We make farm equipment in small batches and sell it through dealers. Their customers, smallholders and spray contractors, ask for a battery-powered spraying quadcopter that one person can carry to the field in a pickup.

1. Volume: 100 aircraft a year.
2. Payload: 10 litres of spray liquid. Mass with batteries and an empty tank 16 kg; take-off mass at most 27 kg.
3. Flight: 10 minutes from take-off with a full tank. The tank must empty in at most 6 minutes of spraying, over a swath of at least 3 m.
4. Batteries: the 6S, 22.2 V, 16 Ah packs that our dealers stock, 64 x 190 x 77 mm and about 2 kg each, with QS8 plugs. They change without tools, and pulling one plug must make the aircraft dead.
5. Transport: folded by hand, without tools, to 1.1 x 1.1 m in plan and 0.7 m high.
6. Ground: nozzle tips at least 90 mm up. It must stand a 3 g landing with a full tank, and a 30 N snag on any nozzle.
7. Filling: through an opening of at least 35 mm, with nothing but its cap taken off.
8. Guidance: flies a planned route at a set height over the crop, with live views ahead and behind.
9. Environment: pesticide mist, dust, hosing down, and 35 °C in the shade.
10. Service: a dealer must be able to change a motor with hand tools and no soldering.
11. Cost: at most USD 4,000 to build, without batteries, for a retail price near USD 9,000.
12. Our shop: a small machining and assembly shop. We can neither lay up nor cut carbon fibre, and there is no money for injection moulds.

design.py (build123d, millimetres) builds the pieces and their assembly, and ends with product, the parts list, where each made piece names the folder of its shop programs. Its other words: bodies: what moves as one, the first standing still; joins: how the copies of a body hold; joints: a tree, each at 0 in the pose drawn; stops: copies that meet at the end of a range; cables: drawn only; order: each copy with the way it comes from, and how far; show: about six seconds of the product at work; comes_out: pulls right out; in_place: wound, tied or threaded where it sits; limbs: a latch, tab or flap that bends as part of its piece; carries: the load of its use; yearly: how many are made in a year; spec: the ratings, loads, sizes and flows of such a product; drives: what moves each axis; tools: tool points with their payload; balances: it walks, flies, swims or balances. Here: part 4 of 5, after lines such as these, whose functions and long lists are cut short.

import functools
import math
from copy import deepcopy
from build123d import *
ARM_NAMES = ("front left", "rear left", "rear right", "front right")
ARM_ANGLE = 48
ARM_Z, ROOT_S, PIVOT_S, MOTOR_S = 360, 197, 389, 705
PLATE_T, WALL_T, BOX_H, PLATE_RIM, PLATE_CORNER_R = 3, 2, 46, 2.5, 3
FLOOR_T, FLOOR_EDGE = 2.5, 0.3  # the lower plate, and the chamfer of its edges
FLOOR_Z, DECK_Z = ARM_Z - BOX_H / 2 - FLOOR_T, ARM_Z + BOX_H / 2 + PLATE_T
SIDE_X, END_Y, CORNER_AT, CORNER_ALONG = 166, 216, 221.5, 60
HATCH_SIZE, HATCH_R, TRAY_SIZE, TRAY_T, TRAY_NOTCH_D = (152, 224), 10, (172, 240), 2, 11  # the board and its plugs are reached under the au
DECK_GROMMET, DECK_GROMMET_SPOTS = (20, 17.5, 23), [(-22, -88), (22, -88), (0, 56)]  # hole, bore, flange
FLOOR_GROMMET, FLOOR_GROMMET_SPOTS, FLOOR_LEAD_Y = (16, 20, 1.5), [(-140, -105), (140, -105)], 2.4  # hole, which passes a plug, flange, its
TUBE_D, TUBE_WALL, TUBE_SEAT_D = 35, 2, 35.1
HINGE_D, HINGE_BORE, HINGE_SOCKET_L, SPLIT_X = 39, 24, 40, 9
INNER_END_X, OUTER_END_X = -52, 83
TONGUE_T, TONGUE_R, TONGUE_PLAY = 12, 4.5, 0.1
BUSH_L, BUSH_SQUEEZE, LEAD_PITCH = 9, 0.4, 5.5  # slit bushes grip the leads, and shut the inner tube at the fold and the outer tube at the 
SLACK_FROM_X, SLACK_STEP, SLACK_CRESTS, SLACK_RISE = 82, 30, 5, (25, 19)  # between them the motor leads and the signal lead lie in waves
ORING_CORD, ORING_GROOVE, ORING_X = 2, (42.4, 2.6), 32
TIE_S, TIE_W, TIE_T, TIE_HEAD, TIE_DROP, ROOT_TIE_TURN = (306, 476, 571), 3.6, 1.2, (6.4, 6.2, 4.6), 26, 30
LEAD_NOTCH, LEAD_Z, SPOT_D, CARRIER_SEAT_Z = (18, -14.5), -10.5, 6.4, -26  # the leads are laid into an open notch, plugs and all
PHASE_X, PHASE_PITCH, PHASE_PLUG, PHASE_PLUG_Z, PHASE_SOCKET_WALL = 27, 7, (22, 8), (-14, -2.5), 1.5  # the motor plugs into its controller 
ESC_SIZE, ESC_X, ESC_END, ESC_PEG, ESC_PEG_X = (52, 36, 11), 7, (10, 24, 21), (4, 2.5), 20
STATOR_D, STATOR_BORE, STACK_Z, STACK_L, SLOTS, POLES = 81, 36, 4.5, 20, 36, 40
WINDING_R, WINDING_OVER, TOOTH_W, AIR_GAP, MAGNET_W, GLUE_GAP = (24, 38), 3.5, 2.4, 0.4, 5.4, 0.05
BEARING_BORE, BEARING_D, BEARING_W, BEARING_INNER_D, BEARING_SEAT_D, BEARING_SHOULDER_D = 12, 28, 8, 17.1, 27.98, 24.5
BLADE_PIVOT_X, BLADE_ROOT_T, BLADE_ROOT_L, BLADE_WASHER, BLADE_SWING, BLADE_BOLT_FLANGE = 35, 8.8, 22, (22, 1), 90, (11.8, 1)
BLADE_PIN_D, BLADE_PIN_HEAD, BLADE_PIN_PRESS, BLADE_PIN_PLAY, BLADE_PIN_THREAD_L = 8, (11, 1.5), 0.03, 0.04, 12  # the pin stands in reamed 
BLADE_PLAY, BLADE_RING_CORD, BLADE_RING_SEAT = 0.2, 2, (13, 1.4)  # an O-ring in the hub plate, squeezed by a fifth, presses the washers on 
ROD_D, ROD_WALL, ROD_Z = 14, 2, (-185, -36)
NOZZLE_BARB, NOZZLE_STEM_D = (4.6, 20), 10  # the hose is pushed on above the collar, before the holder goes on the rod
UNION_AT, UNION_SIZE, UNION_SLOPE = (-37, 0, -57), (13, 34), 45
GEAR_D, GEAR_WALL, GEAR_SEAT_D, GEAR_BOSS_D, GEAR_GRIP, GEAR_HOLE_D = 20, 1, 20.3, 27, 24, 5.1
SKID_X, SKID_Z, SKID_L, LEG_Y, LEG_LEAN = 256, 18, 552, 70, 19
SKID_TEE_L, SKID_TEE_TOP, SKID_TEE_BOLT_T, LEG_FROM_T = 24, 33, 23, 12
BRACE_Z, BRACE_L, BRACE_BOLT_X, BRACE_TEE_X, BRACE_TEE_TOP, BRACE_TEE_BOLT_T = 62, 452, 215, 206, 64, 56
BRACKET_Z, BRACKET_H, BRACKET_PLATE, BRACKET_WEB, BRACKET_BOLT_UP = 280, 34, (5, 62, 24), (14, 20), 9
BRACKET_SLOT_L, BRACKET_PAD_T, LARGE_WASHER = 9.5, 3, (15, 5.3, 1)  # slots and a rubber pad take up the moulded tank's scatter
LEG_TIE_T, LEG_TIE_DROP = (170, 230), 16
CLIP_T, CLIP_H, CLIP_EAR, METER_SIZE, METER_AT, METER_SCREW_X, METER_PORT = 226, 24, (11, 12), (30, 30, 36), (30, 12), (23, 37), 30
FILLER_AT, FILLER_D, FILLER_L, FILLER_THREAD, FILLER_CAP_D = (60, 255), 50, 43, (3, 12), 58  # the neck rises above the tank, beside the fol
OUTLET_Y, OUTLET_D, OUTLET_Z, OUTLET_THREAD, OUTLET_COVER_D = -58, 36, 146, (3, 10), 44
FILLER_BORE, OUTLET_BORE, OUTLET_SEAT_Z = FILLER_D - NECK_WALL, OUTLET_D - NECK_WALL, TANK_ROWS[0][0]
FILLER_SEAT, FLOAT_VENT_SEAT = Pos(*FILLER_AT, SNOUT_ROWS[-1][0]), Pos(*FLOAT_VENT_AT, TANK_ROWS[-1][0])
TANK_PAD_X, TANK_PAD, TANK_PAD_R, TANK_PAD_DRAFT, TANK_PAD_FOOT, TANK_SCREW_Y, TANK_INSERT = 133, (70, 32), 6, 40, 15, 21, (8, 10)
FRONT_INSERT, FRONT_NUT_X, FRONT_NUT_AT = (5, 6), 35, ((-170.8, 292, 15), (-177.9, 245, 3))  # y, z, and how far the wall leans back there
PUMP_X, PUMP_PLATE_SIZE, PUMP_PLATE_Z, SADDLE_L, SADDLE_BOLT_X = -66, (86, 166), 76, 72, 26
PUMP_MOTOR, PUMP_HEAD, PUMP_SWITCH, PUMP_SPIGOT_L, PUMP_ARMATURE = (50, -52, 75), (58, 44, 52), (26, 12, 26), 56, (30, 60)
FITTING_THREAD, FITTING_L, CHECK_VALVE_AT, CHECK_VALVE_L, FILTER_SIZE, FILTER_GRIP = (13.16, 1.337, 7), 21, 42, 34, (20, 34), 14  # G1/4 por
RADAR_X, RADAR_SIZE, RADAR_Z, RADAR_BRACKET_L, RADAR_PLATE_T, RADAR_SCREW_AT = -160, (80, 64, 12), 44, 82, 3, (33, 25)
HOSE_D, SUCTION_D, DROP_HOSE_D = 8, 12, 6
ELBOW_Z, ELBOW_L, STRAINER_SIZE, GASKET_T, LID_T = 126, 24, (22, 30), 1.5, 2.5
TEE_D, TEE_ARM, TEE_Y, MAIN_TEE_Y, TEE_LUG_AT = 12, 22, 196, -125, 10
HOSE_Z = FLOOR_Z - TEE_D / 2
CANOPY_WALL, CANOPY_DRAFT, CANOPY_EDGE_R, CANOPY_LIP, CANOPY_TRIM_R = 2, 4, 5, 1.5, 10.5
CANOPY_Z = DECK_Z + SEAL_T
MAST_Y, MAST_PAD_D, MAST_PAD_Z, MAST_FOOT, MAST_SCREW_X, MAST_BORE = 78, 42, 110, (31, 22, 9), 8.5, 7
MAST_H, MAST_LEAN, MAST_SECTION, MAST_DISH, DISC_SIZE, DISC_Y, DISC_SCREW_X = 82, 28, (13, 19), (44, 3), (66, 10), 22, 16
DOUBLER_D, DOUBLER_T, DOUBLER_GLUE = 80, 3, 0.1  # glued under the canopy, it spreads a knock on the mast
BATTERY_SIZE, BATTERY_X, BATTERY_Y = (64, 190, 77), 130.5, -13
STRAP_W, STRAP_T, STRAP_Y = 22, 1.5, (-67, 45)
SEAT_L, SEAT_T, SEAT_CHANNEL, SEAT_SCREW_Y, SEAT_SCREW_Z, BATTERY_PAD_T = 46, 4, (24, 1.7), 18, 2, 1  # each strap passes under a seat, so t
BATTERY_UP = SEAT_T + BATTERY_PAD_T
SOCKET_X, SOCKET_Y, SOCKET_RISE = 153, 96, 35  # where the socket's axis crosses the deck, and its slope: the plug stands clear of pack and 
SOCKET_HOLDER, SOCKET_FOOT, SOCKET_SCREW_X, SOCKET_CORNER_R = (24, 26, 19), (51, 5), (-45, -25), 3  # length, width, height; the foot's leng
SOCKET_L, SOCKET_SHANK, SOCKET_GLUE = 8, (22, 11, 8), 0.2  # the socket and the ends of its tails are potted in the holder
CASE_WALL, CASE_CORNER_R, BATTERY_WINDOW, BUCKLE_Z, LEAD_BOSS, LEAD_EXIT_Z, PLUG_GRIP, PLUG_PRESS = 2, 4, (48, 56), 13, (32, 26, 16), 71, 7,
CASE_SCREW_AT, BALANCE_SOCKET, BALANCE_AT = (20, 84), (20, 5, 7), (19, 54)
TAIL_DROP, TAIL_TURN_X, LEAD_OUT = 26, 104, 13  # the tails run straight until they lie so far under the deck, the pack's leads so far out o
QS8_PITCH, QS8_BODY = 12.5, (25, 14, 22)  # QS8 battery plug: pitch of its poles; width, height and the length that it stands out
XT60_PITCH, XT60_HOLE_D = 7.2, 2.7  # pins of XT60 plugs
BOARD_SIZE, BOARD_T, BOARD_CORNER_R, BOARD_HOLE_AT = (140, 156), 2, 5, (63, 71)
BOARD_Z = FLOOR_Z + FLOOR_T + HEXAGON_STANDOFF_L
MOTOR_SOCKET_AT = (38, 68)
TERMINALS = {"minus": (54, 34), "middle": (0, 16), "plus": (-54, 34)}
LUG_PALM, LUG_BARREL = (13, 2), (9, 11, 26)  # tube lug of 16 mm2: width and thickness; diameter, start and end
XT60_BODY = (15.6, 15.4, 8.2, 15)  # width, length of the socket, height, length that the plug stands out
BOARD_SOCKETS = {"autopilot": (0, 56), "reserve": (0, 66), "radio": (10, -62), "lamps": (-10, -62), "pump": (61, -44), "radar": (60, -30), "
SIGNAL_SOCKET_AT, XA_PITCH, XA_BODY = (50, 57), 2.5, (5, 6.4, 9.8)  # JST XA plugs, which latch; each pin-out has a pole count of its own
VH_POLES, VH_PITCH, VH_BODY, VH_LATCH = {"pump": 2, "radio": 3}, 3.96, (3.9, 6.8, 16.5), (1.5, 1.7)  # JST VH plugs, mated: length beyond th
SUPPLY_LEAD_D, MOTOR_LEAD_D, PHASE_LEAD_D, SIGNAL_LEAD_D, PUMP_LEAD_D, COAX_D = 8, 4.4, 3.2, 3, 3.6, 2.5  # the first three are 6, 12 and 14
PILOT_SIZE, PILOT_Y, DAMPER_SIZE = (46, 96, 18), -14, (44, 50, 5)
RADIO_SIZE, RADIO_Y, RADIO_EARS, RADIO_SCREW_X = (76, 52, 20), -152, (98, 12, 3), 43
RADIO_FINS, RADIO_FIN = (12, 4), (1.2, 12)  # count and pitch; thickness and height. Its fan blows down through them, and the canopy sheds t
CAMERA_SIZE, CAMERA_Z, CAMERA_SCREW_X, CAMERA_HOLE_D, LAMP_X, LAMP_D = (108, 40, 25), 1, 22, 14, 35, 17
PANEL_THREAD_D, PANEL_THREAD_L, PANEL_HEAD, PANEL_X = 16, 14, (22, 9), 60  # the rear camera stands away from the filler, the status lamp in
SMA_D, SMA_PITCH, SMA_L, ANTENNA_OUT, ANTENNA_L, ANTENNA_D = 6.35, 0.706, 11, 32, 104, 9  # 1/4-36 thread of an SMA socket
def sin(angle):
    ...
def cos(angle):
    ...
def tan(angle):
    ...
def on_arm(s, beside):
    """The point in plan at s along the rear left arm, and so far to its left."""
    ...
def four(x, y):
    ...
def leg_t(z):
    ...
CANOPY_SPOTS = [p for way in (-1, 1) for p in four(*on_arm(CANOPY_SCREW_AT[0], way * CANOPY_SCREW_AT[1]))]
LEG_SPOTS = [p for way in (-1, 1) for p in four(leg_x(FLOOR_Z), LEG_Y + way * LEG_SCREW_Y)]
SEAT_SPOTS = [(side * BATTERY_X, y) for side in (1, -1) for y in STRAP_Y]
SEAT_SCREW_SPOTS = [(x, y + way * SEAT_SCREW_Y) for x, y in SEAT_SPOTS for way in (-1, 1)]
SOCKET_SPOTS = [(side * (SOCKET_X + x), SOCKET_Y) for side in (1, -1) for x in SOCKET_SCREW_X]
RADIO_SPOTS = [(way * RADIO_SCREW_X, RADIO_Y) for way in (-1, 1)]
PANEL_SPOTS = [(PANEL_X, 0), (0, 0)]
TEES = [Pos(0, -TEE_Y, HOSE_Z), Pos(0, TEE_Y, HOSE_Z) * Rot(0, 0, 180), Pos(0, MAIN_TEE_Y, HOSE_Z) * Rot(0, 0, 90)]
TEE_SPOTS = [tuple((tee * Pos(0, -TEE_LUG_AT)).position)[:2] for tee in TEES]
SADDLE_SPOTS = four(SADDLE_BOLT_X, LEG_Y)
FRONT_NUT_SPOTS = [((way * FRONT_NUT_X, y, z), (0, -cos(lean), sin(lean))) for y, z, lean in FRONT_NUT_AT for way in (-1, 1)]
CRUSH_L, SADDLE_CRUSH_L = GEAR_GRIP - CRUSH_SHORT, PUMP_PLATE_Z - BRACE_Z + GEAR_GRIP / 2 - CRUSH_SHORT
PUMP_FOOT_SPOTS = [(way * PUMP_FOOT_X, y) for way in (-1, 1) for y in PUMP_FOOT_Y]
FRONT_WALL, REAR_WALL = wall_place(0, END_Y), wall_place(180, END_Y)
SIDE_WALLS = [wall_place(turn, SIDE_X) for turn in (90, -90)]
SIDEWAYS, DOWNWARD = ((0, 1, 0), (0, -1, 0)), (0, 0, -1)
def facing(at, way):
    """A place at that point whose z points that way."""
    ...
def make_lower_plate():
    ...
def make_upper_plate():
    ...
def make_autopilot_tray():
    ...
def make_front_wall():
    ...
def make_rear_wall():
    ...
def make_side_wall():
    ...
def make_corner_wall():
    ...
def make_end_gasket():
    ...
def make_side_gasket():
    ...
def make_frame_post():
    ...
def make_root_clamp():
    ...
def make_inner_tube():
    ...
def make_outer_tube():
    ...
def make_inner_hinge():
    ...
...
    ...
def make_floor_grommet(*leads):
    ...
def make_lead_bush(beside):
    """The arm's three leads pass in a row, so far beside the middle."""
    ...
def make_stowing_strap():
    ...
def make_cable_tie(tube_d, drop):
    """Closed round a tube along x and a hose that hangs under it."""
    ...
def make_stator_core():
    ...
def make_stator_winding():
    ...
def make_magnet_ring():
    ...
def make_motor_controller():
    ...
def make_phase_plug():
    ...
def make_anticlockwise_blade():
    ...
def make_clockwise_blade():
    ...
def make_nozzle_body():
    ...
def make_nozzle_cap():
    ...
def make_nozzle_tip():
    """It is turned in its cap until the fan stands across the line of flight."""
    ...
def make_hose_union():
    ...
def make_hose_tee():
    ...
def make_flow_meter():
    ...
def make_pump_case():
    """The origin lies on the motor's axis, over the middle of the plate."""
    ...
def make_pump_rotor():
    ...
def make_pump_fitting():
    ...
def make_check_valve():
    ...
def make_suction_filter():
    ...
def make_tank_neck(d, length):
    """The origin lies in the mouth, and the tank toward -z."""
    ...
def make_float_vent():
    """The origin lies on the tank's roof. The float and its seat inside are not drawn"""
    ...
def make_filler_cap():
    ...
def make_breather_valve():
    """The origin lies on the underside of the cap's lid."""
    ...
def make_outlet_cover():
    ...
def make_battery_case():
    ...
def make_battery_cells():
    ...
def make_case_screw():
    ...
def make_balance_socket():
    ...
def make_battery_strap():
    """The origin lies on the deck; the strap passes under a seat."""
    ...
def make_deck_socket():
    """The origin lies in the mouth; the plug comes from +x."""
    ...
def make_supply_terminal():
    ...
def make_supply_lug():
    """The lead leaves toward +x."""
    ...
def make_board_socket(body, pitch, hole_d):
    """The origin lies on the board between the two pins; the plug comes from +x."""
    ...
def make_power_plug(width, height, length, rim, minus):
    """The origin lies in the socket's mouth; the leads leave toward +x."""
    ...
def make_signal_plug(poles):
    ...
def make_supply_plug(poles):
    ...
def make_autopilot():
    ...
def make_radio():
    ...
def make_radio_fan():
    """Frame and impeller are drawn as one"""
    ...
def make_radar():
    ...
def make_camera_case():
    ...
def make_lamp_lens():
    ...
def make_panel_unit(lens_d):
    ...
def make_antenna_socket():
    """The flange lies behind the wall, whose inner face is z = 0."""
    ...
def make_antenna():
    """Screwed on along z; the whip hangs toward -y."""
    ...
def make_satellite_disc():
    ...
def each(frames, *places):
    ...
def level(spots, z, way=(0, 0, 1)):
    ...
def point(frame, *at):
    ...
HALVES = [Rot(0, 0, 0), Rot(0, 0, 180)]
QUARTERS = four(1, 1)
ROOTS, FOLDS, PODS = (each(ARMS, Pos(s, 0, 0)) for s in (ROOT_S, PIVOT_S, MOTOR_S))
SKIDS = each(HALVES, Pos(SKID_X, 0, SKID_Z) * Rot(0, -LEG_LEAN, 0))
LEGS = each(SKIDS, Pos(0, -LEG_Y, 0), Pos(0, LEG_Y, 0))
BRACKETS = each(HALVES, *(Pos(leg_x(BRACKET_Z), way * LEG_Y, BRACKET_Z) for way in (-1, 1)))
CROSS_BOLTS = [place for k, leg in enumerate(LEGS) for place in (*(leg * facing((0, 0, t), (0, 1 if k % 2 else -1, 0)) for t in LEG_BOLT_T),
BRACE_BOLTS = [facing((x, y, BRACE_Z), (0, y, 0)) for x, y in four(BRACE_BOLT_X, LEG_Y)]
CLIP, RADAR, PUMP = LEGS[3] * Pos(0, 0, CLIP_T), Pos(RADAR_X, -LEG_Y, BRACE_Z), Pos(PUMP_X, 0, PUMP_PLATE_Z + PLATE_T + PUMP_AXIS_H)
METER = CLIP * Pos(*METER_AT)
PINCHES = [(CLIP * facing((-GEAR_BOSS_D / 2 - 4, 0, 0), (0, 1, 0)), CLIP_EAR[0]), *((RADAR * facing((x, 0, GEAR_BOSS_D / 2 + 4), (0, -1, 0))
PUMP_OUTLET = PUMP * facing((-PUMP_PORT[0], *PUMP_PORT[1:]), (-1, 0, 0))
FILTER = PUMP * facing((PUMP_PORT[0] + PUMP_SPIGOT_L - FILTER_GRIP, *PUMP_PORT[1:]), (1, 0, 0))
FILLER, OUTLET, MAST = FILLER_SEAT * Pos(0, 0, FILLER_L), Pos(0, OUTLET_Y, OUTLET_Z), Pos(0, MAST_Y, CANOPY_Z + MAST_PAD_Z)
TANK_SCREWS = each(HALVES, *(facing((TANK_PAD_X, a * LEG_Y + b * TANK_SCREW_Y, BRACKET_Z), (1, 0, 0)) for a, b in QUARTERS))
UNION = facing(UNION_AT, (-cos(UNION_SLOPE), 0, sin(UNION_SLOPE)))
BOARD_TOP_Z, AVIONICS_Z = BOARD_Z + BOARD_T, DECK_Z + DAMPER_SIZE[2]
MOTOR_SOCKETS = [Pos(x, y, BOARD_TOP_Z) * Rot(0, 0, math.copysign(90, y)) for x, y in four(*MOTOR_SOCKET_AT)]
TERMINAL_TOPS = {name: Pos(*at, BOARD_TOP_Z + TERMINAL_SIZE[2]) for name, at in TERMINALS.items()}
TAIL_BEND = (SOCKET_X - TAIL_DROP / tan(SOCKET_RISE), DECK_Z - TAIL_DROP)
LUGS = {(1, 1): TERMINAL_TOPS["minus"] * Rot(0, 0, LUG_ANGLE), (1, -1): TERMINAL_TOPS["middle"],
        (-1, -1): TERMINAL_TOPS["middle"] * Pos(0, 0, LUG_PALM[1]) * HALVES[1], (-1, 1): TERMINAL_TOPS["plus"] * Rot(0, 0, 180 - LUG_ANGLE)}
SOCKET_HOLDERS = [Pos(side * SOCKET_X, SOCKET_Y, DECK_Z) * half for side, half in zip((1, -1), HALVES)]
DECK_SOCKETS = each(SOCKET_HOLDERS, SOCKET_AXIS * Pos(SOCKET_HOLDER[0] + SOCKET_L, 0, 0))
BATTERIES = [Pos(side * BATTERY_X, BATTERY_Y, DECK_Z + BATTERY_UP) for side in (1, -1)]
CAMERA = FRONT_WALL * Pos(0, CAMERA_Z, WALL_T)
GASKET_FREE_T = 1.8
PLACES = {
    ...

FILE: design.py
    "Hose union": each(PODS, UNION),
    "Skid": SKIDS,
    "Skid tee": LEGS,
    "Skid sleeve": each(SKIDS, *(facing((0, way[1] * (LEG_Y + SKID_TEE_L / 2), 0), way) for way in SIDEWAYS)),
    "Leg": LEGS,
    "Brace tee": LEGS,
    "Leg socket": each(LEGS, Pos(0, 0, leg_t(FLOOR_Z))),
    "Leg screw": level(LEG_SPOTS, FLOOR_Z + FLOOR_T),
    "Crush sleeve": CROSS_BOLTS + BRACE_BOLTS,
    "Leg bolt": each(CROSS_BOLTS, Pos(0, 0, GEAR_GRIP / 2)),
    "Leg nut": each(CROSS_BOLTS, facing((0, 0, -GEAR_GRIP / 2), DOWNWARD)),
    "Leg tie": each(LEGS[:1], *(Pos(0, 0, t) * Rot(0, -90, 0) for t in LEG_TIE_T)),
    "Brace": level([(0, -LEG_Y), (0, LEG_Y)], BRACE_Z),
    "Brace bolt": each(BRACE_BOLTS, Pos(0, 0, GEAR_GRIP / 2)),
    "Brace nut": each(BRACE_BOLTS, facing((0, 0, -GEAR_GRIP / 2), DOWNWARD)),
    "Tank": [Pos(0, 0, 0)],
    "Tank bracket": BRACKETS,
    "Bracket pad": each(HALVES, *(Plane((TANK_PAD_X, way * LEG_Y, BRACKET_Z), x_dir=(0, 1, 0), z_dir=(1, 0, 0)).location for way in (-1, 1))),
    "Tank insert": TANK_SCREWS,
    "Tank washer": each(TANK_SCREWS, Pos(0, 0, BRACKET_PAD_T + BRACKET_PLATE[0])),
    "Tank screw": each(TANK_SCREWS, Pos(0, 0, BRACKET_PAD_T + BRACKET_PLATE[0] + LARGE_WASHER[2])),
    "Front insert": [facing(at, out) for at, out in FRONT_NUT_SPOTS],
    "Filler neck": [FILLER],
    "Outlet neck": [OUTLET * Rot(180, 0, 0)],
    "Float vent": [FLOAT_VENT_SEAT],
    "Filler cap": [FILLER],
    "Breather valve": [FILLER * Pos(0, 0, GASKET_T)],
    "Filler gasket": [FILLER * Pos(0, 0, GASKET_T - GASKET_FREE_T)],
    "Outlet cover": [OUTLET],
    "Outlet gasket": [OUTLET * Pos(0, 0, -GASKET_T)],
    "Pump saddle": level([(PUMP_X, -LEG_Y), (PUMP_X, LEG_Y)], BRACE_Z),
    "Pump plate": [Pos(PUMP_X, 0, PUMP_PLATE_Z)],
    "Saddle sleeve": each([Pos(PUMP_X, 0, 0)], *level(SADDLE_SPOTS, PUMP_PLATE_Z - SADDLE_CRUSH_L / 2)),
    "Saddle bolt": each([Pos(PUMP_X, 0, 0)], *level(SADDLE_SPOTS, PUMP_PLATE_Z + PLATE_T)),
    "Saddle nut": each([Pos(PUMP_X, 0, 0)], *level(SADDLE_SPOTS, BRACE_Z - GEAR_GRIP / 2, DOWNWARD)),
    "Pump": [PUMP],
    "Pump rotor": [PUMP],
    "Pump screw": each([Pos(PUMP_X, 0, 0)], *level(PUMP_FOOT_SPOTS, PUMP_PLATE_Z, DOWNWARD)),
    "Pump fitting": [PUMP_OUTLET],
    "Fitting collar": [PUMP_OUTLET * Pos(0, 0, FITTING_L - 2.5)],
    "Check valve": [PUMP_OUTLET],
    "Suction filter": [FILTER],
    "Filter collar": [FILTER * Pos(0, 0, -3)],
    "Meter clip": [CLIP],
    "Flow meter": [METER],
    "Meter screw": each([CLIP], *(facing((x, METER_AT[1] - METER_SIZE[1] / 2 - 4, 0), (0, -1, 0)) for x in METER_SCREW_X)),
    "Clip bolt": [place * Pos(0, 0, width / 2) for place, width in PINCHES],
    "Clip nut": [place * facing((0, 0, -width / 2), DOWNWARD) for place, width in PINCHES],

    "Hose tee": TEES,
    "Tee screw": level(TEE_SPOTS, FLOOR_Z + FLOOR_T),
    "Radar bracket": [RADAR],
    "Radar": [Pos(RADAR_X, -LEG_Y, RADAR_Z) * Rot(180, 0, 0)],
    "Radar screw": each([Pos(RADAR_X, -LEG_Y, 0)], *level(four(*RADAR_SCREW_AT), RADAR_Z + RADAR_PLATE_T)),
    "Power board": [Pos(0, 0, BOARD_Z)],
    "Standoff": level(four(*BOARD_HOLE_AT), FLOOR_Z + FLOOR_T),
    "Standoff screw": level(four(*BOARD_HOLE_AT), FLOOR_Z, DOWNWARD),
    "Board screw": level(four(*BOARD_HOLE_AT), BOARD_TOP_Z),
    "Motor socket": MOTOR_SOCKETS,
    "Motor plug": each(MOTOR_SOCKETS, Pos(XT60_BODY[1], 0, XT60_BODY[2] / 2)),
    "Supply terminal": level(TERMINALS.values(), BOARD_TOP_Z),
    "Supply lug": list(LUGS.values()),
    "Terminal screw": [TERMINAL_TOPS[name] * Pos(0, 0, LUG_PALM[1]) for name in ("minus", "plus")],
    "Link screw": [TERMINAL_TOPS["middle"] * Pos(0, 0, 2 * LUG_PALM[1])],
    "Two-pole plug": [Pos(*BOARD_SOCKETS["lamps"], BOARD_TOP_Z)],
    "Three-pole plug": [Pos(*at, BOARD_TOP_Z) for at in four(*SIGNAL_SOCKET_AT)],
    "Four-pole plug": [Pos(*BOARD_SOCKETS[name], BOARD_TOP_Z) for name in ("meter", "status")],
    "Five-pole plug": [Pos(*BOARD_SOCKETS["radar"], BOARD_TOP_Z)],
    "Six-pole plug": [Pos(*BOARD_SOCKETS["reserve"], BOARD_TOP_Z)],
    "Pump plug": [Pos(*BOARD_SOCKETS["pump"], BOARD_TOP_Z)],
    "Radio plug": [Pos(*BOARD_SOCKETS["radio"], BOARD_TOP_Z)],
    "Autopilot plug": [Pos(*BOARD_SOCKETS["autopilot"], BOARD_TOP_Z)],
    "Damping pad": [Pos(0, PILOT_Y, DECK_Z + TRAY_T)],
    "Autopilot": [Pos(0, PILOT_Y, AVIONICS_Z + TRAY_T)],
    "Radio": [Pos(0, RADIO_Y, DECK_Z)],
    "Radio fan": [Pos(0, RADIO_Y, DECK_Z + RADIO_SIZE[2] + RADIO_FIN[1])],
    "Radio screw": level(RADIO_SPOTS, DECK_Z + RADIO_EARS[2]),
    "Front camera": [CAMERA],
    "Lamp lens": each([CAMERA], *(Pos(way * LAMP_X, 0, CAMERA_SIZE[2] - 4) for way in (-1, 1))),
    "Camera screw": each([CAMERA], *level([(-CAMERA_SCREW_X, 0), (CAMERA_SCREW_X, 0)], -WALL_T, DOWNWARD)),
    "Rear camera": [REAR_WALL * Pos(*PANEL_SPOTS[0], WALL_T)],
    "Status lamp": [REAR_WALL * Pos(*PANEL_SPOTS[1], WALL_T)],
    "Panel nut": each([REAR_WALL], *level(PANEL_SPOTS, 0, DOWNWARD)),
    "Antenna socket": SIDE_WALLS,
    "Antenna nut": each(SIDE_WALLS, Pos(0, 0, WALL_T)),
    "Antenna": SIDE_WALLS,
    "Canopy gasket": [Pos(0, 0, DECK_Z)],
    "Canopy": [Pos(0, 0, CANOPY_Z)],
    "Canopy screw": level(CANOPY_SPOTS, CANOPY_Z + CANOPY_WALL),
    "Mast doubler": [Pos(0, 0, CANOPY_Z)],
    "Mast": [MAST],
    "Mast screw": each([MAST], *level([(-MAST_SCREW_X, 0), (MAST_SCREW_X, 0)], -CANOPY_WALL - DOUBLER_GLUE - DOUBLER_T, DOWNWARD)),
    "Satellite disc": [MAST * Pos(0, DISC_Y, MAST_H)],
    "Disc screw": each([MAST], *level([(-DISC_SCREW_X, DISC_Y), (DISC_SCREW_X, DISC_Y)], MAST_H - MAST_DISH[1], DOWNWARD)),
    "Battery seat": level(SEAT_SPOTS, DECK_Z),
    "Seat screw": level(SEAT_SCREW_SPOTS, DECK_Z + SEAT_SCREW_Z),
    "Battery pad": level(SEAT_SPOTS, DECK_Z + SEAT_T),
    "Battery case": BATTERIES,
    "Battery cells": BATTERIES,
    "Case screw": each(BATTERIES, *level([(way * CASE_SCREW_AT[0], CASE_SCREW_AT[1]) for way in (-1, 1)], BATTERY_SIZE[2])),
    "Balance socket": [battery * Pos(side * BALANCE_AT[0], BATTERY_SIZE[1] / 2, BALANCE_AT[1]) for battery, side in zip(BATTERIES, (1, -1))],
    "Battery strap": [Pos(side * BATTERY_X, y, DECK_Z) * half for side, half in zip((1, -1), HALVES) for y in STRAP_Y],
    "Socket holder": SOCKET_HOLDERS,
    "Deck socket": DECK_SOCKETS,
    "Socket screw": level(SOCKET_SPOTS, DECK_Z + SOCKET_FOOT[1]),
    "Battery plug": DECK_SOCKETS,
}


# ---------------------------------------------------------------- leads and hoses

RED, DARK, PALE = "#c8321e plastic", "black rubber", "white plastic"


def carrier_of(at):
    """The body that a point of a lead moves with."""
    if math.hypot(at.X, at.Y) < PIVOT_S:
        return "frame"
    return ARM_NAMES[QUARTERS.index((math.copysign(1, at.X), math.copysign(1, at.Y)))] + " arm"


def lead(d, finish, corners, flip=(1, 1), bend=3.3):
    """A lead that runs straight between its corners and rounds them at so many diameters; flip mirrors it in plan."""
    corners = [Vector(x * flip[0], y * flip[1], z) for x, y, z in corners]
    ways = [(b - a).normalized() for a, b in zip(corners, corners[1:])]
    through = [(corners[0], ways[0])]
    for corner, a, b in zip(corners[1:], ways, ways[1:]):
        turn, radius = a.get_angle(b), bend * d
        if turn < 1:
            through.append((corner, b))
            continue
        back = max(radius * tan(turn / 2), d / 2)
        middle = [(corner + (b - a).normalized() * (back * tan(turn / 4)), (a + b).normalized())] if turn > 40 else []
        through += [(corner - a * back, a), *middle, (corner + b * back, b)]
    through.append((corners[-1], ways[-1]))
    return {"d": d, "finish": finish, "through": [[carrier_of(at), [round(v, 2) for v in at], [round(v, 4) for v in way]] for at, way in through]}


def arm_point(s, beside, up):
    return *on_arm(s, beside), ARM_Z + up


def arm_crossing(y, beside, up):
    """Where a line across the aircraft meets one along the rear left arm."""
    return arm_point((y - beside * cos(ARM_ANGLE)) / sin(ARM_ANGLE), beside, up)


def through_arm(way):
    """From the root clamp, through the fold, to the controller in the pod. At the fold the leads lie one over the other, so each bends at the same radius round the pin.
    In the outer tube they lie side by side, in waves with 58 mm to spare, of which the folded arm draws 40."""
    crests, rise = [PIVOT_S + SLACK_FROM_X + k * SLACK_STEP for k in range(SLACK_CRESTS)], SLACK_RISE[0 if way else 1]
    ramp = SLACK_STEP * (rise - LEAD_Z) / (2 * rise)
    waves = [(crests[0] - ramp, LEAD_Z), *((s, rise * (-1) ** k) for k, s in enumerate(crests)), (crests[-1] + ramp, LEAD_Z), (MOTOR_S + ESC_X - ESC_SIZE[0] / 2, LEAD_Z)]
    return [*(arm_point(PIVOT_S + x, 0, way * LEAD_PITCH) for x in (INNER_END_X, -TONGUE_R, SPLIT_X + TONGUE_R)), *(arm_point(s, way * LEAD_PITCH, up) for s, up in waves)]


def from_board(at, z, plug=XA_BODY):
    return [(*at, BOARD_TOP_Z + plug[2]), (*at, z)]


def arm_leads(quarter):
    """Each lead has a loop in the box, so that its plug can be lifted through the hatch. A braided sleeve guards them through the fold"""
    leads = []
    for way in (-1, 1):
        x, y, z = MOTOR_SOCKET_AT[0] + way * XT60_PITCH / 2, MOTOR_SOCKET_AT[1] + XT60_BODY[1] + XT60_BODY[3], BOARD_TOP_Z + XT60_BODY[2] / 2
        far_x, far_y, turn_y = (v - way * XT60_PITCH / 2 for v in (MOTOR_SOCKET_AT[0] + 37, y + 50, y + 18))
        leads.append(lead(MOTOR_LEAD_D, RED if way * quarter[0] * quarter[1] < 0 else DARK,
                          [(x, y, z), (x, far_y, z), (far_x, far_y, z), (far_x, turn_y, z), arm_crossing(turn_y, 0, -way * LEAD_PITCH), *through_arm(-way)], quarter))
    loop = [(SIGNAL_SOCKET_AT[0] + dx, SIGNAL_SOCKET_AT[1] + dy, LOW_RUN_Z) for dx, dy in ((46, 0), (46, 25), (22, 25), (22, 55))]
    leads.append(lead(SIGNAL_LEAD_D, PALE, [*from_board(SIGNAL_SOCKET_AT, LOW_RUN_Z), *loop, arm_crossing(loop[-1][1], 0, 0), *through_arm(0)], quarter))
    for y in (-PHASE_PITCH, 0, PHASE_PITCH):  # the winding's tails, potted in the carrier with their plug
        leads.append(lead(PHASE_LEAD_D, DARK, [arm_point(MOTOR_S + PHASE_X, y, z) for z in (PHASE_PLUG_Z[1], STACK_Z - WINDING_OVER)], quarter))
    return leads


def arm_hoses(quarter):
    beside, up = TIE_DROP * sin(ROOT_TIE_TURN), -TIE_DROP * cos(ROOT_TIE_TURN)
    inlet, outlet = (point(UNION, 0, 0, way * UNION_SIZE[1] / 2) for way in (1, -1))
    sag = HOSE_Z - ARM_Z - 4
    return [lead(HOSE_D, DARK, [(TEE_ARM, TEE_Y, HOSE_Z), (2 * TEE_ARM, TEE_Y, HOSE_Z), (3 * TEE_ARM, TEE_Y, ARM_Z + sag + 1), arm_crossing(TEE_Y, beside, sag), arm_point(TIE_S[0] - 32, beside, sag),
                                *(arm_point(TIE_S[0] + x, beside, up) for x in (-9, 9)), *(arm_point(PIVOT_S + x, 0, sag) for x in (-25, 45)), arm_point(TIE_S[1] - 8, 0, -TIE_DROP),
                                arm_point(MOTOR_S + inlet.X + (inlet.Z + TIE_DROP) / tan(UNION_SLOPE), 0, -TIE_DROP), arm_point(MOTOR_S + inlet.X, 0, inlet.Z)], quarter),
            lead(DROP_HOSE_D, DARK, [arm_point(MOTOR_S + outlet.X, 0, outlet.Z), arm_point(MOTOR_S, 0, outlet.Z + outlet.X * tan(UNION_SLOPE)), arm_point(MOTOR_S, 0, ROD_Z[0] + NOZZLE_BARB[1])], quarter)]


def supply_leads(side):
    """Each pole keeps its colour from the pack, through plug and socket, to its lug."""
    leads, top = [], DECK_Z + BATTERY_UP + LEAD_EXIT_Z
    for way, run in ((-1, TAIL_TURN_X), (1, LUG_BARREL[2] + 10)):
        colour, y = RED if way * side < 0 else DARK, SOCKET_Y + way * QS8_PITCH / 2
        cup, plug, bend = (point(DECK_SOCKETS[0], x, way * QS8_PITCH / 2, 0) for x in (-SOCKET_L - SOCKET_SHANK[2], QS8_BODY[2], QS8_BODY[2] + LEAD_OUT))
        leads += [lead(SUPPLY_LEAD_D, colour, [(BATTERY_X + LEAD_BOSS[0] / 2, y, top), (bend.X, y, top), bend, plug], (side, 1), bend=3.05),
                  lead(SUPPLY_LEAD_D, colour, [(side * cup.X, y, cup.Z), (side * TAIL_BEND[0], y, TAIL_BEND[1]), *(point(LUGS[side, way], x, 0, LUG_BARREL[0] / 2) for x in (run, LUG_BARREL[2]))])]
    return leads


def from_radio(dx, dy, z, low_z):
    """From the radio's back, down through the left of its two grommets."""
    x, y = DECK_GROMMET_SPOTS[1][0] + dx, DECK_GROMMET_SPOTS[1][1] + dy
    return [(x, RADIO_Y + RADIO_SIZE[1] / 2, DECK_Z + z), (x, y, DECK_Z + z), (x, y, low_z)]


def down_the_leg(name, dy, run_z, plug=XA_BODY):
    """From the board, through the floor, down the front left leg and along its brace."""
    x, y = FLOOR_GROMMET_SPOTS[1][0], FLOOR_GROMMET_SPOTS[1][1] + math.copysign(FLOOR_LEAD_Y, dy)
    return [*from_board(BOARD_SOCKETS[name], run_z, plug), (x, y, run_z), (x, y, FLOOR_Z - 18), point(LEGS[0], 22, dy - 28, 290), *(point(LEGS[0], LEG_TIE_DROP, dy, t) for t in (250, 130)),
            point(LEGS[0], 12, dy + 20, 85), (BRACE_BOLT_X - 20, dy - LEG_Y + 16, BRACE_Z + 12), (BRACE_BOLT_X - 80, dy - LEG_Y + 14, BRACE_Z)]


LOW_RUN_Z, HIGH_RUN_Z, TOP_RUN_Z = BOARD_TOP_Z + 20, BOARD_TOP_Z + 24, BOARD_TOP_Z + 29
PILOT_BACK_Y, PILOT_PORT_Z, PANEL_TAIL_Y = PILOT_Y + PILOT_SIZE[1] / 2, AVIONICS_Z + 12, END_Y + WALL_T - PANEL_THREAD_L
PUMP_AT, VALVE_END, FILTER_END = PUMP.position, point(PUMP_OUTLET, 0, 0, CHECK_VALVE_AT + CHECK_VALVE_L), point(FILTER, 0, 0, FILTER_SIZE[1])

# Rails: 44.4 V from two 6S packs in series, 70 A in hover and 232 A in a burst with all four motors at their peak, through QS8 plugs, 6 AWG leads,
#   lugs on 250 A terminals and two planes of 4 oz a pole. As on all such aircraft, no fuse or cut-out lies between packs and motors, since it would stop the rotors:
#   the autopilot reads both packs' voltages, and lands. Pulling either battery plug cuts all rails.
#   25 V, 12 V and twice 5 V, 3 A each, from four step-down converters on the power board, each behind its own fuse.
# Rotors: 44.4 V, 18 A in hover and 58 A at peak power, each through an XT60 plug and two 12 AWG leads to the 80 A controller in its pod, a two-core lead
#   with the autopilot's pulses, and a three-pole plug to the stator. They have no brake or encoder.
# Pump: 25 V 2 A, switched by a transistor on the board. Front lamps: 12 V 0.7 A, switched likewise. Radar: 12 V and a serial line.
# Flow meter and status lamp: the second 5 V and one signal each. Lamps, radar, meter and status lamp have a fuse each.
# Autopilot: a 5 V converter of its own and all these signals, in one lead of fourteen cores; the second 5 V in reserve, in a lead to its other input.
# Satellite receiver: its own lead from the autopilot, with a loop that lets the canopy be lifted. Radio: 12 V 0.75 A with its fan, a serial lead to the autopilot, a lead to each camera and each antenna.
# Plugs on the board: only leads of one voltage and pin-out share a plug. JST XA with 2 poles: lamps; 3: the rotors' pulses; 4: meter and status lamp;
#   5: radar; 6: reserve supply; 14: autopilot. JST VH with 2 poles: pump; 3: radio.
CABLES = [
    *(cable for side in (1, -1) for cable in supply_leads(side)),
    *(cable for quarter in QUARTERS for cable in arm_leads(quarter)),
    lead(6, DARK, [*from_board(BOARD_SOCKETS["autopilot"], PILOT_PORT_Z), (0, PILOT_BACK_Y, PILOT_PORT_Z)]),
    lead(SIGNAL_LEAD_D, RED, [*from_board(BOARD_SOCKETS["reserve"], BOARD_TOP_Z + 14), (-5, 59, DECK_Z - 6), (-5, 59, PILOT_PORT_Z), (-10, PILOT_BACK_Y, PILOT_PORT_Z)]),
    lead(4, DARK, [(12, PILOT_BACK_Y, PILOT_PORT_Z), (12, 2 * MAST_Y, PILOT_PORT_Z), (12, 2 * MAST_Y, PILOT_PORT_Z + 35), (0, MAST_Y, PILOT_PORT_Z + 35), MAST.position, point(MAST, 0, MAST_LEAN, MAST_H)]),
    lead(4, DARK, [(0, PILOT_Y - PILOT_SIZE[1] / 2, PILOT_PORT_Z), (0, RADIO_Y + RADIO_SIZE[1] / 2, PILOT_PORT_Z)]),
    lead(SIGNAL_LEAD_D, RED, [*from_radio(-3, 3, 17, TOP_RUN_Z), *from_board(BOARD_SOCKETS["radio"], TOP_RUN_Z, VH_BODY)[::-1]]),
    lead(SIGNAL_LEAD_D, DARK, [*from_radio(-3, -3, 9, LOW_RUN_Z), (3, 40 - END_Y, ARM_Z + CAMERA_Z), point(CAMERA, 3, 0, 0)]),
    lead(SIGNAL_LEAD_D, RED, [*from_board(BOARD_SOCKETS["lamps"], LOW_RUN_Z), (-3, 40 - END_Y, ARM_Z + CAMERA_Z), point(CAMERA, -3, 0, 0)]),
    lead(SIGNAL_LEAD_D, DARK, [*from_radio(-3, 0, 13, HIGH_RUN_Z), (PANEL_X / 2, END_Y / 2, HIGH_RUN_Z), (PANEL_X, PANEL_TAIL_Y - 25, ARM_Z), (PANEL_X, PANEL_TAIL_Y, ARM_Z)], (-1, 1)),
    lead(SIGNAL_LEAD_D, DARK, [*from_board(BOARD_SOCKETS["status"], LOW_RUN_Z), (0, PANEL_TAIL_Y - 25, ARM_Z), (0, PANEL_TAIL_Y, ARM_Z)]),
    *(lead(COAX_D, DARK, [*from_radio(3, 0, 13, HIGH_RUN_Z), (38, -8, HIGH_RUN_Z), (SIDE_X - 35, 0, ARM_Z), (SIDE_X - 9, 0, ARM_Z)], (side, 1)) for side in (1, -1)),
    lead(PUMP_LEAD_D, DARK, [*down_the_leg("pump", -1.8, TOP_RUN_Z, VH_BODY), (40, -LEG_Y + 12.2, BRACE_Z), (0, -40, PUMP_AT.Z), (PUMP_X + PUMP_MOTOR[0] / 2, -40, PUMP_AT.Z)]),
    lead(SIGNAL_LEAD_D, DARK, [*down_the_leg("radar", 1.8, HIGH_RUN_Z), (PUMP_X - 15, -LEG_Y + 16, BRACE_Z), (PUMP_X - 35, -LEG_Y + 16, RADAR_Z - 6), (RADAR_X + RADAR_SIZE[0] / 2, -LEG_Y + 16, RADAR_Z - 6)]),
    lead(SIGNAL_LEAD_D, DARK, [*from_board(BOARD_SOCKETS["meter"], HIGH_RUN_Z), (*FLOOR_GROMMET_SPOTS[0], HIGH_RUN_Z), (*FLOOR_GROMMET_SPOTS[0], FLOOR_Z - 22), point(METER, -9, 9, 55), point(METER, -9, 9, METER_SIZE[2] / 2)]),
    # Hoses: sump, filter, pump, check valve, flow meter, three tees, four nozzles
    lead(SUCTION_D, DARK, [(0, OUTLET_Y + ELBOW_L, ELBOW_Z), (0, 12, ELBOW_Z), (FILTER_END.X + 42, 12, FILTER_END.Z + 10), FILTER_END + (42, 0, 0), FILTER_END]),
    lead(HOSE_D, DARK, [VALVE_END, VALVE_END + (-12, 0, 0), VALVE_END + (-40, -20, 14), point(METER, 0, 0, -95), point(METER, 0, 0, -METER_PORT)]),
    lead(HOSE_D, DARK, [point(METER, 0, 0, METER_PORT), point(METER, 0, 0, 62), (-SIDE_X - 10, MAIN_TEE_Y, HOSE_Z - 2), (-3 * TEE_ARM, MAIN_TEE_Y, HOSE_Z), (-TEE_ARM, MAIN_TEE_Y, HOSE_Z)]),
    *(lead(HOSE_D, DARK, [(0, MAIN_TEE_Y + way * TEE_ARM, HOSE_Z), (0, way * (TEE_Y - TEE_ARM), HOSE_Z)]) for way in (-1, 1)),
    *(hose for quarter in QUARTERS for hose in arm_hoses(quarter)),
]

if __name__ == "__main__":
    assembly = Compound(children=[
        *[at * piece for piece in [make_lower_plate()] for at in PLACES["Lower plate"]],  # Lower plate
        *[at * piece for piece in [make_upper_plate()] for at in PLACES["Upper plate"]],  # Upper plate
        *[at * piece for piece in [make_front_wall()] for at in PLACES["Front wall"]],  # Front wall
        *[at * piece for piece in [make_rear_wall()] for at in PLACES["Rear wall"]],  # Rear wall
        *[at * piece for piece in [make_side_wall()] for at in PLACES["Side wall"]],  # Side wall
        *[at * piece for piece in [make_corner_wall()] for at in PLACES["Corner wall"]],  # Corner wall
        *[at * piece for piece in [make_end_gasket()] for at in PLACES["End gasket"]],  # End gasket
        *[at * piece for piece in [make_side_gasket()] for at in PLACES["Side gasket"]],  # Side gasket
        *[at * piece for piece in [make_frame_post()] for at in PLACES["Frame post"]],  # Frame post
        *[at * piece for piece in [make_button_screw(4, 10)] for at in PLACES["Floor screw"]],  # Floor screw
        *[at * piece for piece in [make_button_screw(4, 10)] for at in PLACES["Deck screw"]],  # Deck screw
        *[at * piece for piece in [make_autopilot_tray()] for at in PLACES["Autopilot tray"]],  # Autopilot tray
        *[at * piece for piece in [make_button_screw(3, 8)] for at in PLACES["Tray screw"]],  # Tray screw
        *[at * piece for piece in [make_grommet(*DECK_GROMMET, TRAY_T)] for at in PLACES["Deck grommet"]],  # Deck grommet
        *[at * piece for piece in [make_floor_grommet((0, -FLOOR_LEAD_Y, PUMP_LEAD_D), (0, FLOOR_LEAD_Y, SIGNAL_LEAD_D))] for at in PLACES["Floor grommet"]],  # Floor grommet
        *[at * piece for piece in [make_floor_grommet((0, 0, SIGNAL_LEAD_D))] for at in PLACES["Meter grommet"]],  # Meter grommet
        *[at * piece for piece in [make_broaching_nut()] for at in PLACES["Broaching nut"]],  # Broaching nut
        *[at * piece for piece in [make_root_clamp()] for at in PLACES["Root clamp"]],  # Root clamp
        *[at * piece for piece in [make_button_screw(4, 5)] for at in PLACES["Root lock screw"]],  # Root lock screw
        *[at * piece for piece in [make_cap_screw(3, 10)] for at in PLACES["Root pinch screw"]],  # Root pinch screw
        *[at * piece for piece in [make_inner_tube()] for at in PLACES["Inner tube"]],  # Inner tube
        *[at * piece for piece in [make_inner_hinge()] for at in PLACES["Inner hinge"]],  # Inner hinge
        *[at * piece for piece in [make_fold_catch()] for at in PLACES["Fold catch"]],  # Fold catch
        *[at * piece for piece in [make_rivet()] for at in PLACES["Inner rivet"]],  # Inner rivet
        *[at * piece for piece in [make_cap_screw(3, 6)] for at in PLACES["Inner peg screw"]],  # Inner peg screw
        *[at * piece for piece in [make_stowing_strap()] for at in PLACES["Stowing strap"]],  # Stowing strap
        *[at * piece for piece in [make_hinge_pin()] for at in PLACES["Hinge pin"]],  # Hinge pin
        *[at * piece for piece in [make_outer_hinge()] for at in PLACES["Outer hinge"]],  # Outer hinge
        *[at * piece for piece in [make_lead_bush(0)] for at in PLACES["Fold bush"]],  # Fold bush
        *[at * piece for piece in [make_rivet()] for at in PLACES["Outer rivet"]],  # Outer rivet
        *[at * piece for piece in [make_catch_stud()] for at in PLACES["Catch stud"]],  # Catch stud
        *[at * piece for piece in [make_cap_screw(3, 4)] for at in PLACES["Outer peg screw"]],  # Outer peg screw
        *[at * piece for piece in [make_lock_sleeve()] for at in PLACES["Lock sleeve"]],  # Lock sleeve
        *[at * piece for piece in [make_o_ring(HINGE_D, ORING_CORD)] for at in PLACES["Sleeve O-ring"]],  # Sleeve O-ring
        *[at * piece for piece in [make_outer_tube()] for at in PLACES["Outer tube"]],  # Outer tube
        *[at * piece for piece in [make_lead_bush(-LEAD_Z)] for at in PLACES["Tube bush"]],  # Tube bush
        *[at * piece for piece in [make_cable_tie(TUBE_D, TIE_DROP)] for at in PLACES["Root tie"]],  # Root tie
        *[at * piece for piece in [make_cable_tie(TUBE_D, TIE_DROP)] for at in PLACES["Arm tie"]],  # Arm tie
        *[at * piece for piece in [make_pod_tray()] for at in PLACES["Pod tray"]],  # Pod tray
        *[at * piece for piece in [make_pod_cap()] for at in PLACES["Pod cap"]],  # Pod cap
        *[at * piece for piece in [make_cap_screw(3, 12)] for at in PLACES["Lug screw"]],  # Lug screw
        *[at * piece for piece in [make_cap_screw(3, 5)] for at in PLACES["Pod peg screw"]],  # Pod peg screw
        *[at * piece for piece in [make_button_screw(3, 4)] for at in PLACES["Port screw"]],  # Port screw
        *[at * piece for piece in [make_motor_controller()] for at in PLACES["Motor controller"]],  # Motor controller
        *[at * piece for piece in [make_stator_carrier()] for at in PLACES["Stator carrier"]],  # Stator carrier
        *[at * piece for piece in [make_cap_screw(3, 25)] for at in PLACES["Carrier screw"]],  # Carrier screw
        *[at * piece for piece in [make_stator_core()] for at in PLACES["Stator core"]],  # Stator core
        *[at * piece for piece in [make_stator_winding()] for at in PLACES["Stator winding"]],  # Stator winding
        *[at * piece for piece in [make_phase_plug()] for at in PLACES["Phase plug"]],  # Phase plug
        *[at * piece for piece in [ring(BEARING_D, BEARING_INNER_D, BEARING_W)] for at in PLACES["Bearing outer ring"]],  # Bearing outer ring
        *[at * piece for piece in [ring(BEARING_INNER_D, BEARING_BORE, BEARING_W)] for at in PLACES["Bearing inner ring"]],  # Bearing inner ring
        *[at * piece for piece in [make_bearing_spacer()] for at in PLACES["Bearing spacer"]],  # Bearing spacer
        *[at * piece for piece in [make_wave_washer()] for at in PLACES["Wave washer"]],  # Wave washer
        *[at * piece for piece in [make_motor_shaft()] for at in PLACES["Motor shaft"]],  # Motor shaft
        *[at * piece for piece in [ring(*LARGE_WASHER)] for at in PLACES["Shaft washer"]],  # Shaft washer
        *[at * piece for piece in [make_button_screw(5, 12)] for at in PLACES["Shaft screw"]],  # Shaft screw
        *[at * piece for piece in [make_bell_cap()] for at in PLACES["Bell cap"]],  # Bell cap
        *[at * piece for piece in [make_magnet_ring()] for at in PLACES["Magnet ring"]],  # Magnet ring
        *[at * piece for piece in [make_hub()] for at in PLACES["Hub"]],  # Hub
        *[at * piece for piece in [make_blade_pin()] for at in PLACES["Blade pin"]],  # Blade pin
        *[at * piece for piece in [make_button_screw(4, 14)] for at in PLACES["Hub screw"]],  # Hub screw

        *[at * piece for piece in [make_hub_plate()] for at in PLACES["Hub plate"]],  # Hub plate
        *[at * piece for piece in [make_button_screw(3, 10)] for at in PLACES["Hub plate screw"]],  # Hub plate screw
        *[at * piece for piece in [make_clockwise_blade()] for at in PLACES["Clockwise blade"]],  # Clockwise blade
        *[at * piece for piece in [make_anticlockwise_blade()] for at in PLACES["Anticlockwise blade"]],  # Anticlockwise blade
        *[at * piece for piece in [ring(BLADE_WASHER[0], BLADE_PIN_D + 0.2, BLADE_WASHER[1])] for at in PLACES["Lower blade washer"]],  # Lower blade washer
        *[at * piece for piece in [ring(BLADE_WASHER[0], BLADE_PIN_D + 0.2, BLADE_WASHER[1])] for at in PLACES["Upper blade washer"]],  # Upper blade washer
        *[at * piece for piece in [make_o_ring(BLADE_PIN_D, BLADE_RING_CORD)] for at in PLACES["Blade O-ring"]],  # Blade O-ring
        *[at * piece for piece in [make_blade_bolt()] for at in PLACES["Blade bolt"]],  # Blade bolt
        *[at * piece for piece in [make_rod_socket()] for at in PLACES["Rod socket"]],  # Rod socket
        *[at * piece for piece in [make_cap_screw(3, 8)] for at in PLACES["Rod screw"]],  # Rod screw
        *[at * piece for piece in [make_drop_rod()] for at in PLACES["Drop rod"]],  # Drop rod
        *[at * piece for piece in [make_nozzle_body()] for at in PLACES["Nozzle body"]],  # Nozzle body
        *[at * piece for piece in [make_nozzle_cap()] for at in PLACES["Nozzle cap"]],  # Nozzle cap
        *[at * piece for piece in [make_nozzle_tip()] for at in PLACES["Nozzle tip"]],  # Nozzle tip
        *[at * piece for piece in [make_cap_screw(3, 8)] for at in PLACES["Nozzle screw"]],  # Nozzle screw
        *[at * piece for piece in [make_hose_union()] for at in PLACES["Hose union"]],  # Hose union
        *[at * piece for piece in [make_skid()] for at in PLACES["Skid"]],  # Skid
        *[at * piece for piece in [make_skid_tee()] for at in PLACES["Skid tee"]],  # Skid tee
        *[at * piece for piece in [make_skid_sleeve()] for at in PLACES["Skid sleeve"]],  # Skid sleeve
        *[at * piece for piece in [make_leg()] for at in PLACES["Leg"]],  # Leg
        *[at * piece for piece in [make_brace_tee()] for at in PLACES["Brace tee"]],  # Brace tee
        *[at * piece for piece in [make_leg_socket()] for at in PLACES["Leg socket"]],  # Leg socket
        *[at * piece for piece in [make_button_screw(4, 10)] for at in PLACES["Leg screw"]],  # Leg screw
        *[at * piece for piece in [make_crush_sleeve()] for at in PLACES["Crush sleeve"]],  # Crush sleeve
        *[at * piece for piece in [make_button_screw(4, 30)] for at in PLACES["Leg bolt"]],  # Leg bolt
        *[at * piece for piece in [make_lock_nut(4)] for at in PLACES["Leg nut"]],  # Leg nut
        *[at * piece for piece in [make_cable_tie(GEAR_D, LEG_TIE_DROP)] for at in PLACES["Leg tie"]],  # Leg tie
        *[at * piece for piece in [make_brace()] for at in PLACES["Brace"]],  # Brace
        *[at * piece for piece in [make_button_screw(4, 30)] for at in PLACES["Brace bolt"]],  # Brace bolt
        *[at * piece for piece in [make_lock_nut(4)] for at in PLACES["Brace nut"]],  # Brace nut
        *[at * piece for piece in [make_tank()] for at in PLACES["Tank"]],  # Tank
        *[at * piece for piece in [make_tank_bracket()] for at in PLACES["Tank bracket"]],  # Tank bracket
        *[at * piece for piece in [make_bracket_pad()] for at in PLACES["Bracket pad"]],  # Bracket pad
        *[at * piece for piece in [make_closed_insert(TANK_INSERT, 5)] for at in PLACES["Tank insert"]],  # Tank insert
        *[at * piece for piece in [ring(*LARGE_WASHER)] for at in PLACES["Tank washer"]],  # Tank washer
        *[at * piece for piece in [make_button_screw(5, 16)] for at in PLACES["Tank screw"]],  # Tank screw
        *[at * piece for piece in [make_closed_insert(FRONT_INSERT, 3)] for at in PLACES["Front insert"]],  # Front insert
        *[at * piece for piece in [make_tank_neck(FILLER_D, FILLER_L)] for at in PLACES["Filler neck"]],  # Filler neck
        *[at * piece for piece in [make_tank_neck(OUTLET_D, OUTLET_SEAT_Z - OUTLET_Z)] for at in PLACES["Outlet neck"]],  # Outlet neck
        *[at * piece for piece in [make_float_vent()] for at in PLACES["Float vent"]],  # Float vent
        *[at * piece for piece in [make_filler_cap()] for at in PLACES["Filler cap"]],  # Filler cap
        *[at * piece for piece in [make_breather_valve()] for at in PLACES["Breather valve"]],  # Breather valve
        *[at * piece for piece in [ring(FILLER_D - 0.2, FILLER_D - 8, GASKET_FREE_T)] for at in PLACES["Filler gasket"]],  # Filler gasket
        *[at * piece for piece in [make_outlet_cover()] for at in PLACES["Outlet cover"]],  # Outlet cover
        *[at * piece for piece in [ring(OUTLET_D - 0.2, OUTLET_D - 8, GASKET_FREE_T)] for at in PLACES["Outlet gasket"]],  # Outlet gasket
        *[at * piece for piece in [make_pump_saddle()] for at in PLACES["Pump saddle"]],  # Pump saddle
        *[at * piece for piece in [make_pump_plate()] for at in PLACES["Pump plate"]],  # Pump plate
        *[at * piece for piece in [make_saddle_sleeve()] for at in PLACES["Saddle sleeve"]],  # Saddle sleeve
        *[at * piece for piece in [make_button_screw(4, 35)] for at in PLACES["Saddle bolt"]],  # Saddle bolt
        *[at * piece for piece in [make_lock_nut(4)] for at in PLACES["Saddle nut"]],  # Saddle nut
        *[at * piece for piece in [make_pump_case()] for at in PLACES["Pump"]],  # Pump
        *[at * piece for piece in [make_pump_rotor()] for at in PLACES["Pump rotor"]],  # Pump rotor
        *[at * piece for piece in [make_button_screw(4, 12)] for at in PLACES["Pump screw"]],  # Pump screw
        *[at * piece for piece in [make_pump_fitting()] for at in PLACES["Pump fitting"]],  # Pump fitting
        *[at * piece for piece in [ring(HOSE_D + 8, HOSE_D + 0.2, 2.5)] for at in PLACES["Fitting collar"]],  # Fitting collar
        *[at * piece for piece in [make_check_valve()] for at in PLACES["Check valve"]],  # Check valve
        *[at * piece for piece in [make_suction_filter()] for at in PLACES["Suction filter"]],  # Suction filter
        *[at * piece for piece in [ring(FILTER_SIZE[0], SUCTION_D + 0.2, 3)] for at in PLACES["Filter collar"]],  # Filter collar
        *[at * piece for piece in [make_meter_clip()] for at in PLACES["Meter clip"]],  # Meter clip
        *[at * piece for piece in [make_flow_meter()] for at in PLACES["Flow meter"]],  # Flow meter
        *[at * piece for piece in [make_button_screw(3, 10)] for at in PLACES["Meter screw"]],  # Meter screw
        *[at * piece for piece in [make_button_screw(3, 16)] for at in PLACES["Clip bolt"]],  # Clip bolt
        *[at * piece for piece in [make_lock_nut(3)] for at in PLACES["Clip nut"]],  # Clip nut
        *[at * piece for piece in [make_hose_tee()] for at in PLACES["Hose tee"]],  # Hose tee
        *[at * piece for piece in [make_button_screw(3, 10)] for at in PLACES["Tee screw"]],  # Tee screw
        *[at * piece for piece in [make_radar_bracket()] for at in PLACES["Radar bracket"]],  # Radar bracket
        *[at * piece for piece in [make_radar()] for at in PLACES["Radar"]],  # Radar
        *[at * piece for piece in [make_button_screw(3, 10)] for at in PLACES["Radar screw"]],  # Radar screw
        *[at * piece for piece in [make_power_board()] for at in PLACES["Power board"]],  # Power board
        *[at * piece for piece in [make_hexagon_standoff_standoff()] for at in PLACES["Standoff"]],  # Standoff
        *[at * piece for piece in [make_button_screw(3, 6)] for at in PLACES["Standoff screw"]],  # Standoff screw
        *[at * piece for piece in [make_button_screw(3, 6)] for at in PLACES["Board screw"]],  # Board screw
        *[at * piece for piece in [make_board_socket(XT60_BODY, XT60_PITCH, XT60_HOLE_D)] for at in PLACES["Motor socket"]],  # Motor socket
        *[at * piece for piece in [make_power_plug(XT60_BODY[0], XT60_BODY[2], XT60_BODY[3], 1, -1)] for at in PLACES["Motor plug"]],  # Motor plug
        *[at * piece for piece in [make_supply_terminal()] for at in PLACES["Supply terminal"]],  # Supply terminal
        *[at * piece for piece in [make_supply_lug()] for at in PLACES["Supply lug"]],  # Supply lug
        *[at * piece for piece in [make_button_screw(6, 10)] for at in PLACES["Terminal screw"]],  # Terminal screw
        *[at * piece for piece in [make_button_screw(6, 12)] for at in PLACES["Link screw"]],  # Link screw
        *[at * piece for piece in [make_signal_plug(2)] for at in PLACES["Two-pole plug"]],  # Two-pole plug
        *[at * piece for piece in [make_signal_plug(3)] for at in PLACES["Three-pole plug"]],  # Three-pole plug
        *[at * piece for piece in [make_signal_plug(4)] for at in PLACES["Four-pole plug"]],  # Four-pole plug
        *[at * piece for piece in [make_signal_plug(5)] for at in PLACES["Five-pole plug"]],  # Five-pole plug
        *[at * piece for piece in [make_signal_plug(6)] for at in PLACES["Six-pole plug"]],  # Six-pole plug
        *[at * piece for piece in [make_supply_plug(VH_POLES["pump"])] for at in PLACES["Pump plug"]],  # Pump plug
        *[at * piece for piece in [make_supply_plug(VH_POLES["radio"])] for at in PLACES["Radio plug"]],  # Radio plug
        *[at * piece for piece in [make_signal_plug(14)] for at in PLACES["Autopilot plug"]],  # Autopilot plug
        *[at * piece for piece in [make_damping_pad()] for at in PLACES["Damping pad"]],  # Damping pad
        *[at * piece for piece in [make_autopilot()] for at in PLACES["Autopilot"]],  # Autopilot
        *[at * piece for piece in [make_radio()] for at in PLACES["Radio"]],  # Radio
        *[at * piece for piece in [make_radio_fan()] for at in PLACES["Radio fan"]],  # Radio fan
        *[at * piece for piece in [make_button_screw(3, 8)] for at in PLACES["Radio screw"]],  # Radio screw
        *[at * piece for piece in [make_camera_case()] for at in PLACES["Front camera"]],  # Front camera
        *[at * piece for piece in [make_lamp_lens()] for at in PLACES["Lamp lens"]],  # Lamp lens
        *[at * piece for piece in [make_button_screw(3, 8)] for at in PLACES["Camera screw"]],  # Camera screw
        *[at * piece for piece in [make_panel_unit(8)] for at in PLACES["Rear camera"]],  # Rear camera
        *[at * piece for piece in [make_panel_unit(14)] for at in PLACES["Status lamp"]],  # Status lamp
        *[at * piece for piece in [make_plain_nut(PANEL_THREAD_D, 19, 2.5)] for at in PLACES["Panel nut"]],  # Panel nut
        *[at * piece for piece in [make_antenna_socket()] for at in PLACES["Antenna socket"]],  # Antenna socket
        *[at * piece for piece in [make_plain_nut(SMA_D, 8, 2)] for at in PLACES["Antenna nut"]],  # Antenna nut
        *[at * piece for piece in [make_antenna()] for at in PLACES["Antenna"]],  # Antenna
        *[at * piece for piece in [make_canopy_gasket()] for at in PLACES["Canopy gasket"]],  # Canopy gasket
        *[at * piece for piece in [make_canopy()] for at in PLACES["Canopy"]],  # Canopy
        *[at * piece for piece in [make_button_screw(3, 8)] for at in PLACES["Canopy screw"]],  # Canopy screw
        *[at * piece for piece in [make_mast_doubler()] for at in PLACES["Mast doubler"]],  # Mast doubler
        *[at * piece for piece in [make_mast()] for at in PLACES["Mast"]],  # Mast
        *[at * piece for piece in [make_tapping_screw()] for at in PLACES["Mast screw"]],  # Mast screw
        *[at * piece for piece in [make_satellite_disc()] for at in PLACES["Satellite disc"]],  # Satellite disc
        *[at * piece for piece in [make_button_screw(3, 10)] for at in PLACES["Disc screw"]],  # Disc screw
        *[at * piece for piece in [make_battery_seat()] for at in PLACES["Battery seat"]],  # Battery seat
        *[at * piece for piece in [make_button_screw(3, 8)] for at in PLACES["Seat screw"]],  # Seat screw
        *[at * piece for piece in [make_battery_pad()] for at in PLACES["Battery pad"]],  # Battery pad
        *[at * piece for piece in [make_battery_case()] for at in PLACES["Battery case"]],  # Battery case
        *[at * piece for piece in [make_battery_cells()] for at in PLACES["Battery cells"]],  # Battery cells
        *[at * piece for piece in [make_case_screw()] for at in PLACES["Case screw"]],  # Case screw
        *[at * piece for piece in [make_balance_socket()] for at in PLACES["Balance socket"]],  # Balance socket
        *[at * piece for piece in [make_battery_strap()] for at in PLACES["Battery strap"]],  # Battery strap
        *[at * piece for piece in [make_socket_holder()] for at in PLACES["Socket holder"]],  # Socket holder
        *[at * piece for piece in [make_deck_socket()] for at in PLACES["Deck socket"]],  # Deck socket
        *[at * piece for piece in [make_button_screw(3, 10)] for at in PLACES["Socket screw"]],  # Socket screw
        *[at * piece for piece in [make_power_plug(*QS8_BODY, 1.5, 1)] for at in PLACES["Battery plug"]],  # Battery plug
    ])


# ---------------------------------------------------------------- product

LAMINATE, ALUMINIUM, STRONG_ALUMINIUM = "phenolic laminate", "aluminium 6061-T6", "aluminium 7075-T6"
CARBON, ANODISED, BLADE = "#303236 plastic", "black anodised", "#55585e plastic"
BLACK, WHITE, BLUE, YELLOW = "black plastic", "white plastic", "#2a56c8 plastic", "#f0d020 plastic"
MOTOR = "frameless outrunner motor 81 x 20, 36 slots, 40 magnets of grade N42SH, 100 rpm/V, 50 V, 5 N m peak"
NOZZLE = "nozzle holder with clamping collar, 6 mm hose barb, anti-drip valve, bayonet cap and flat fan tip, 0.53 L/min"
PUMP_UNIT = "diaphragm pump with motor and pressure switch, 25 V 2 A, 0.4 MPa, 2.1 L/min"
FITTING = "push-in fitting G1/4, 8 mm tube, straight, 10 bar"
TANK_CAP = "tank cap 50 x 3 with umbrella breather valve, opens inward at 10 mbar"
RADIO = "control and video radio with its own cooling fan, two camera inputs, 12 V 9 W"
STRAINER = "in-line filter, 12 mm push-in"
CAMERA_UNIT = "camera 105 degrees with two lamps, 12 V 8 W"
BATTERY = "lithium polymer battery 6S 22.2 V 16 Ah 25 C, with balance socket, charge protection and thermistor"
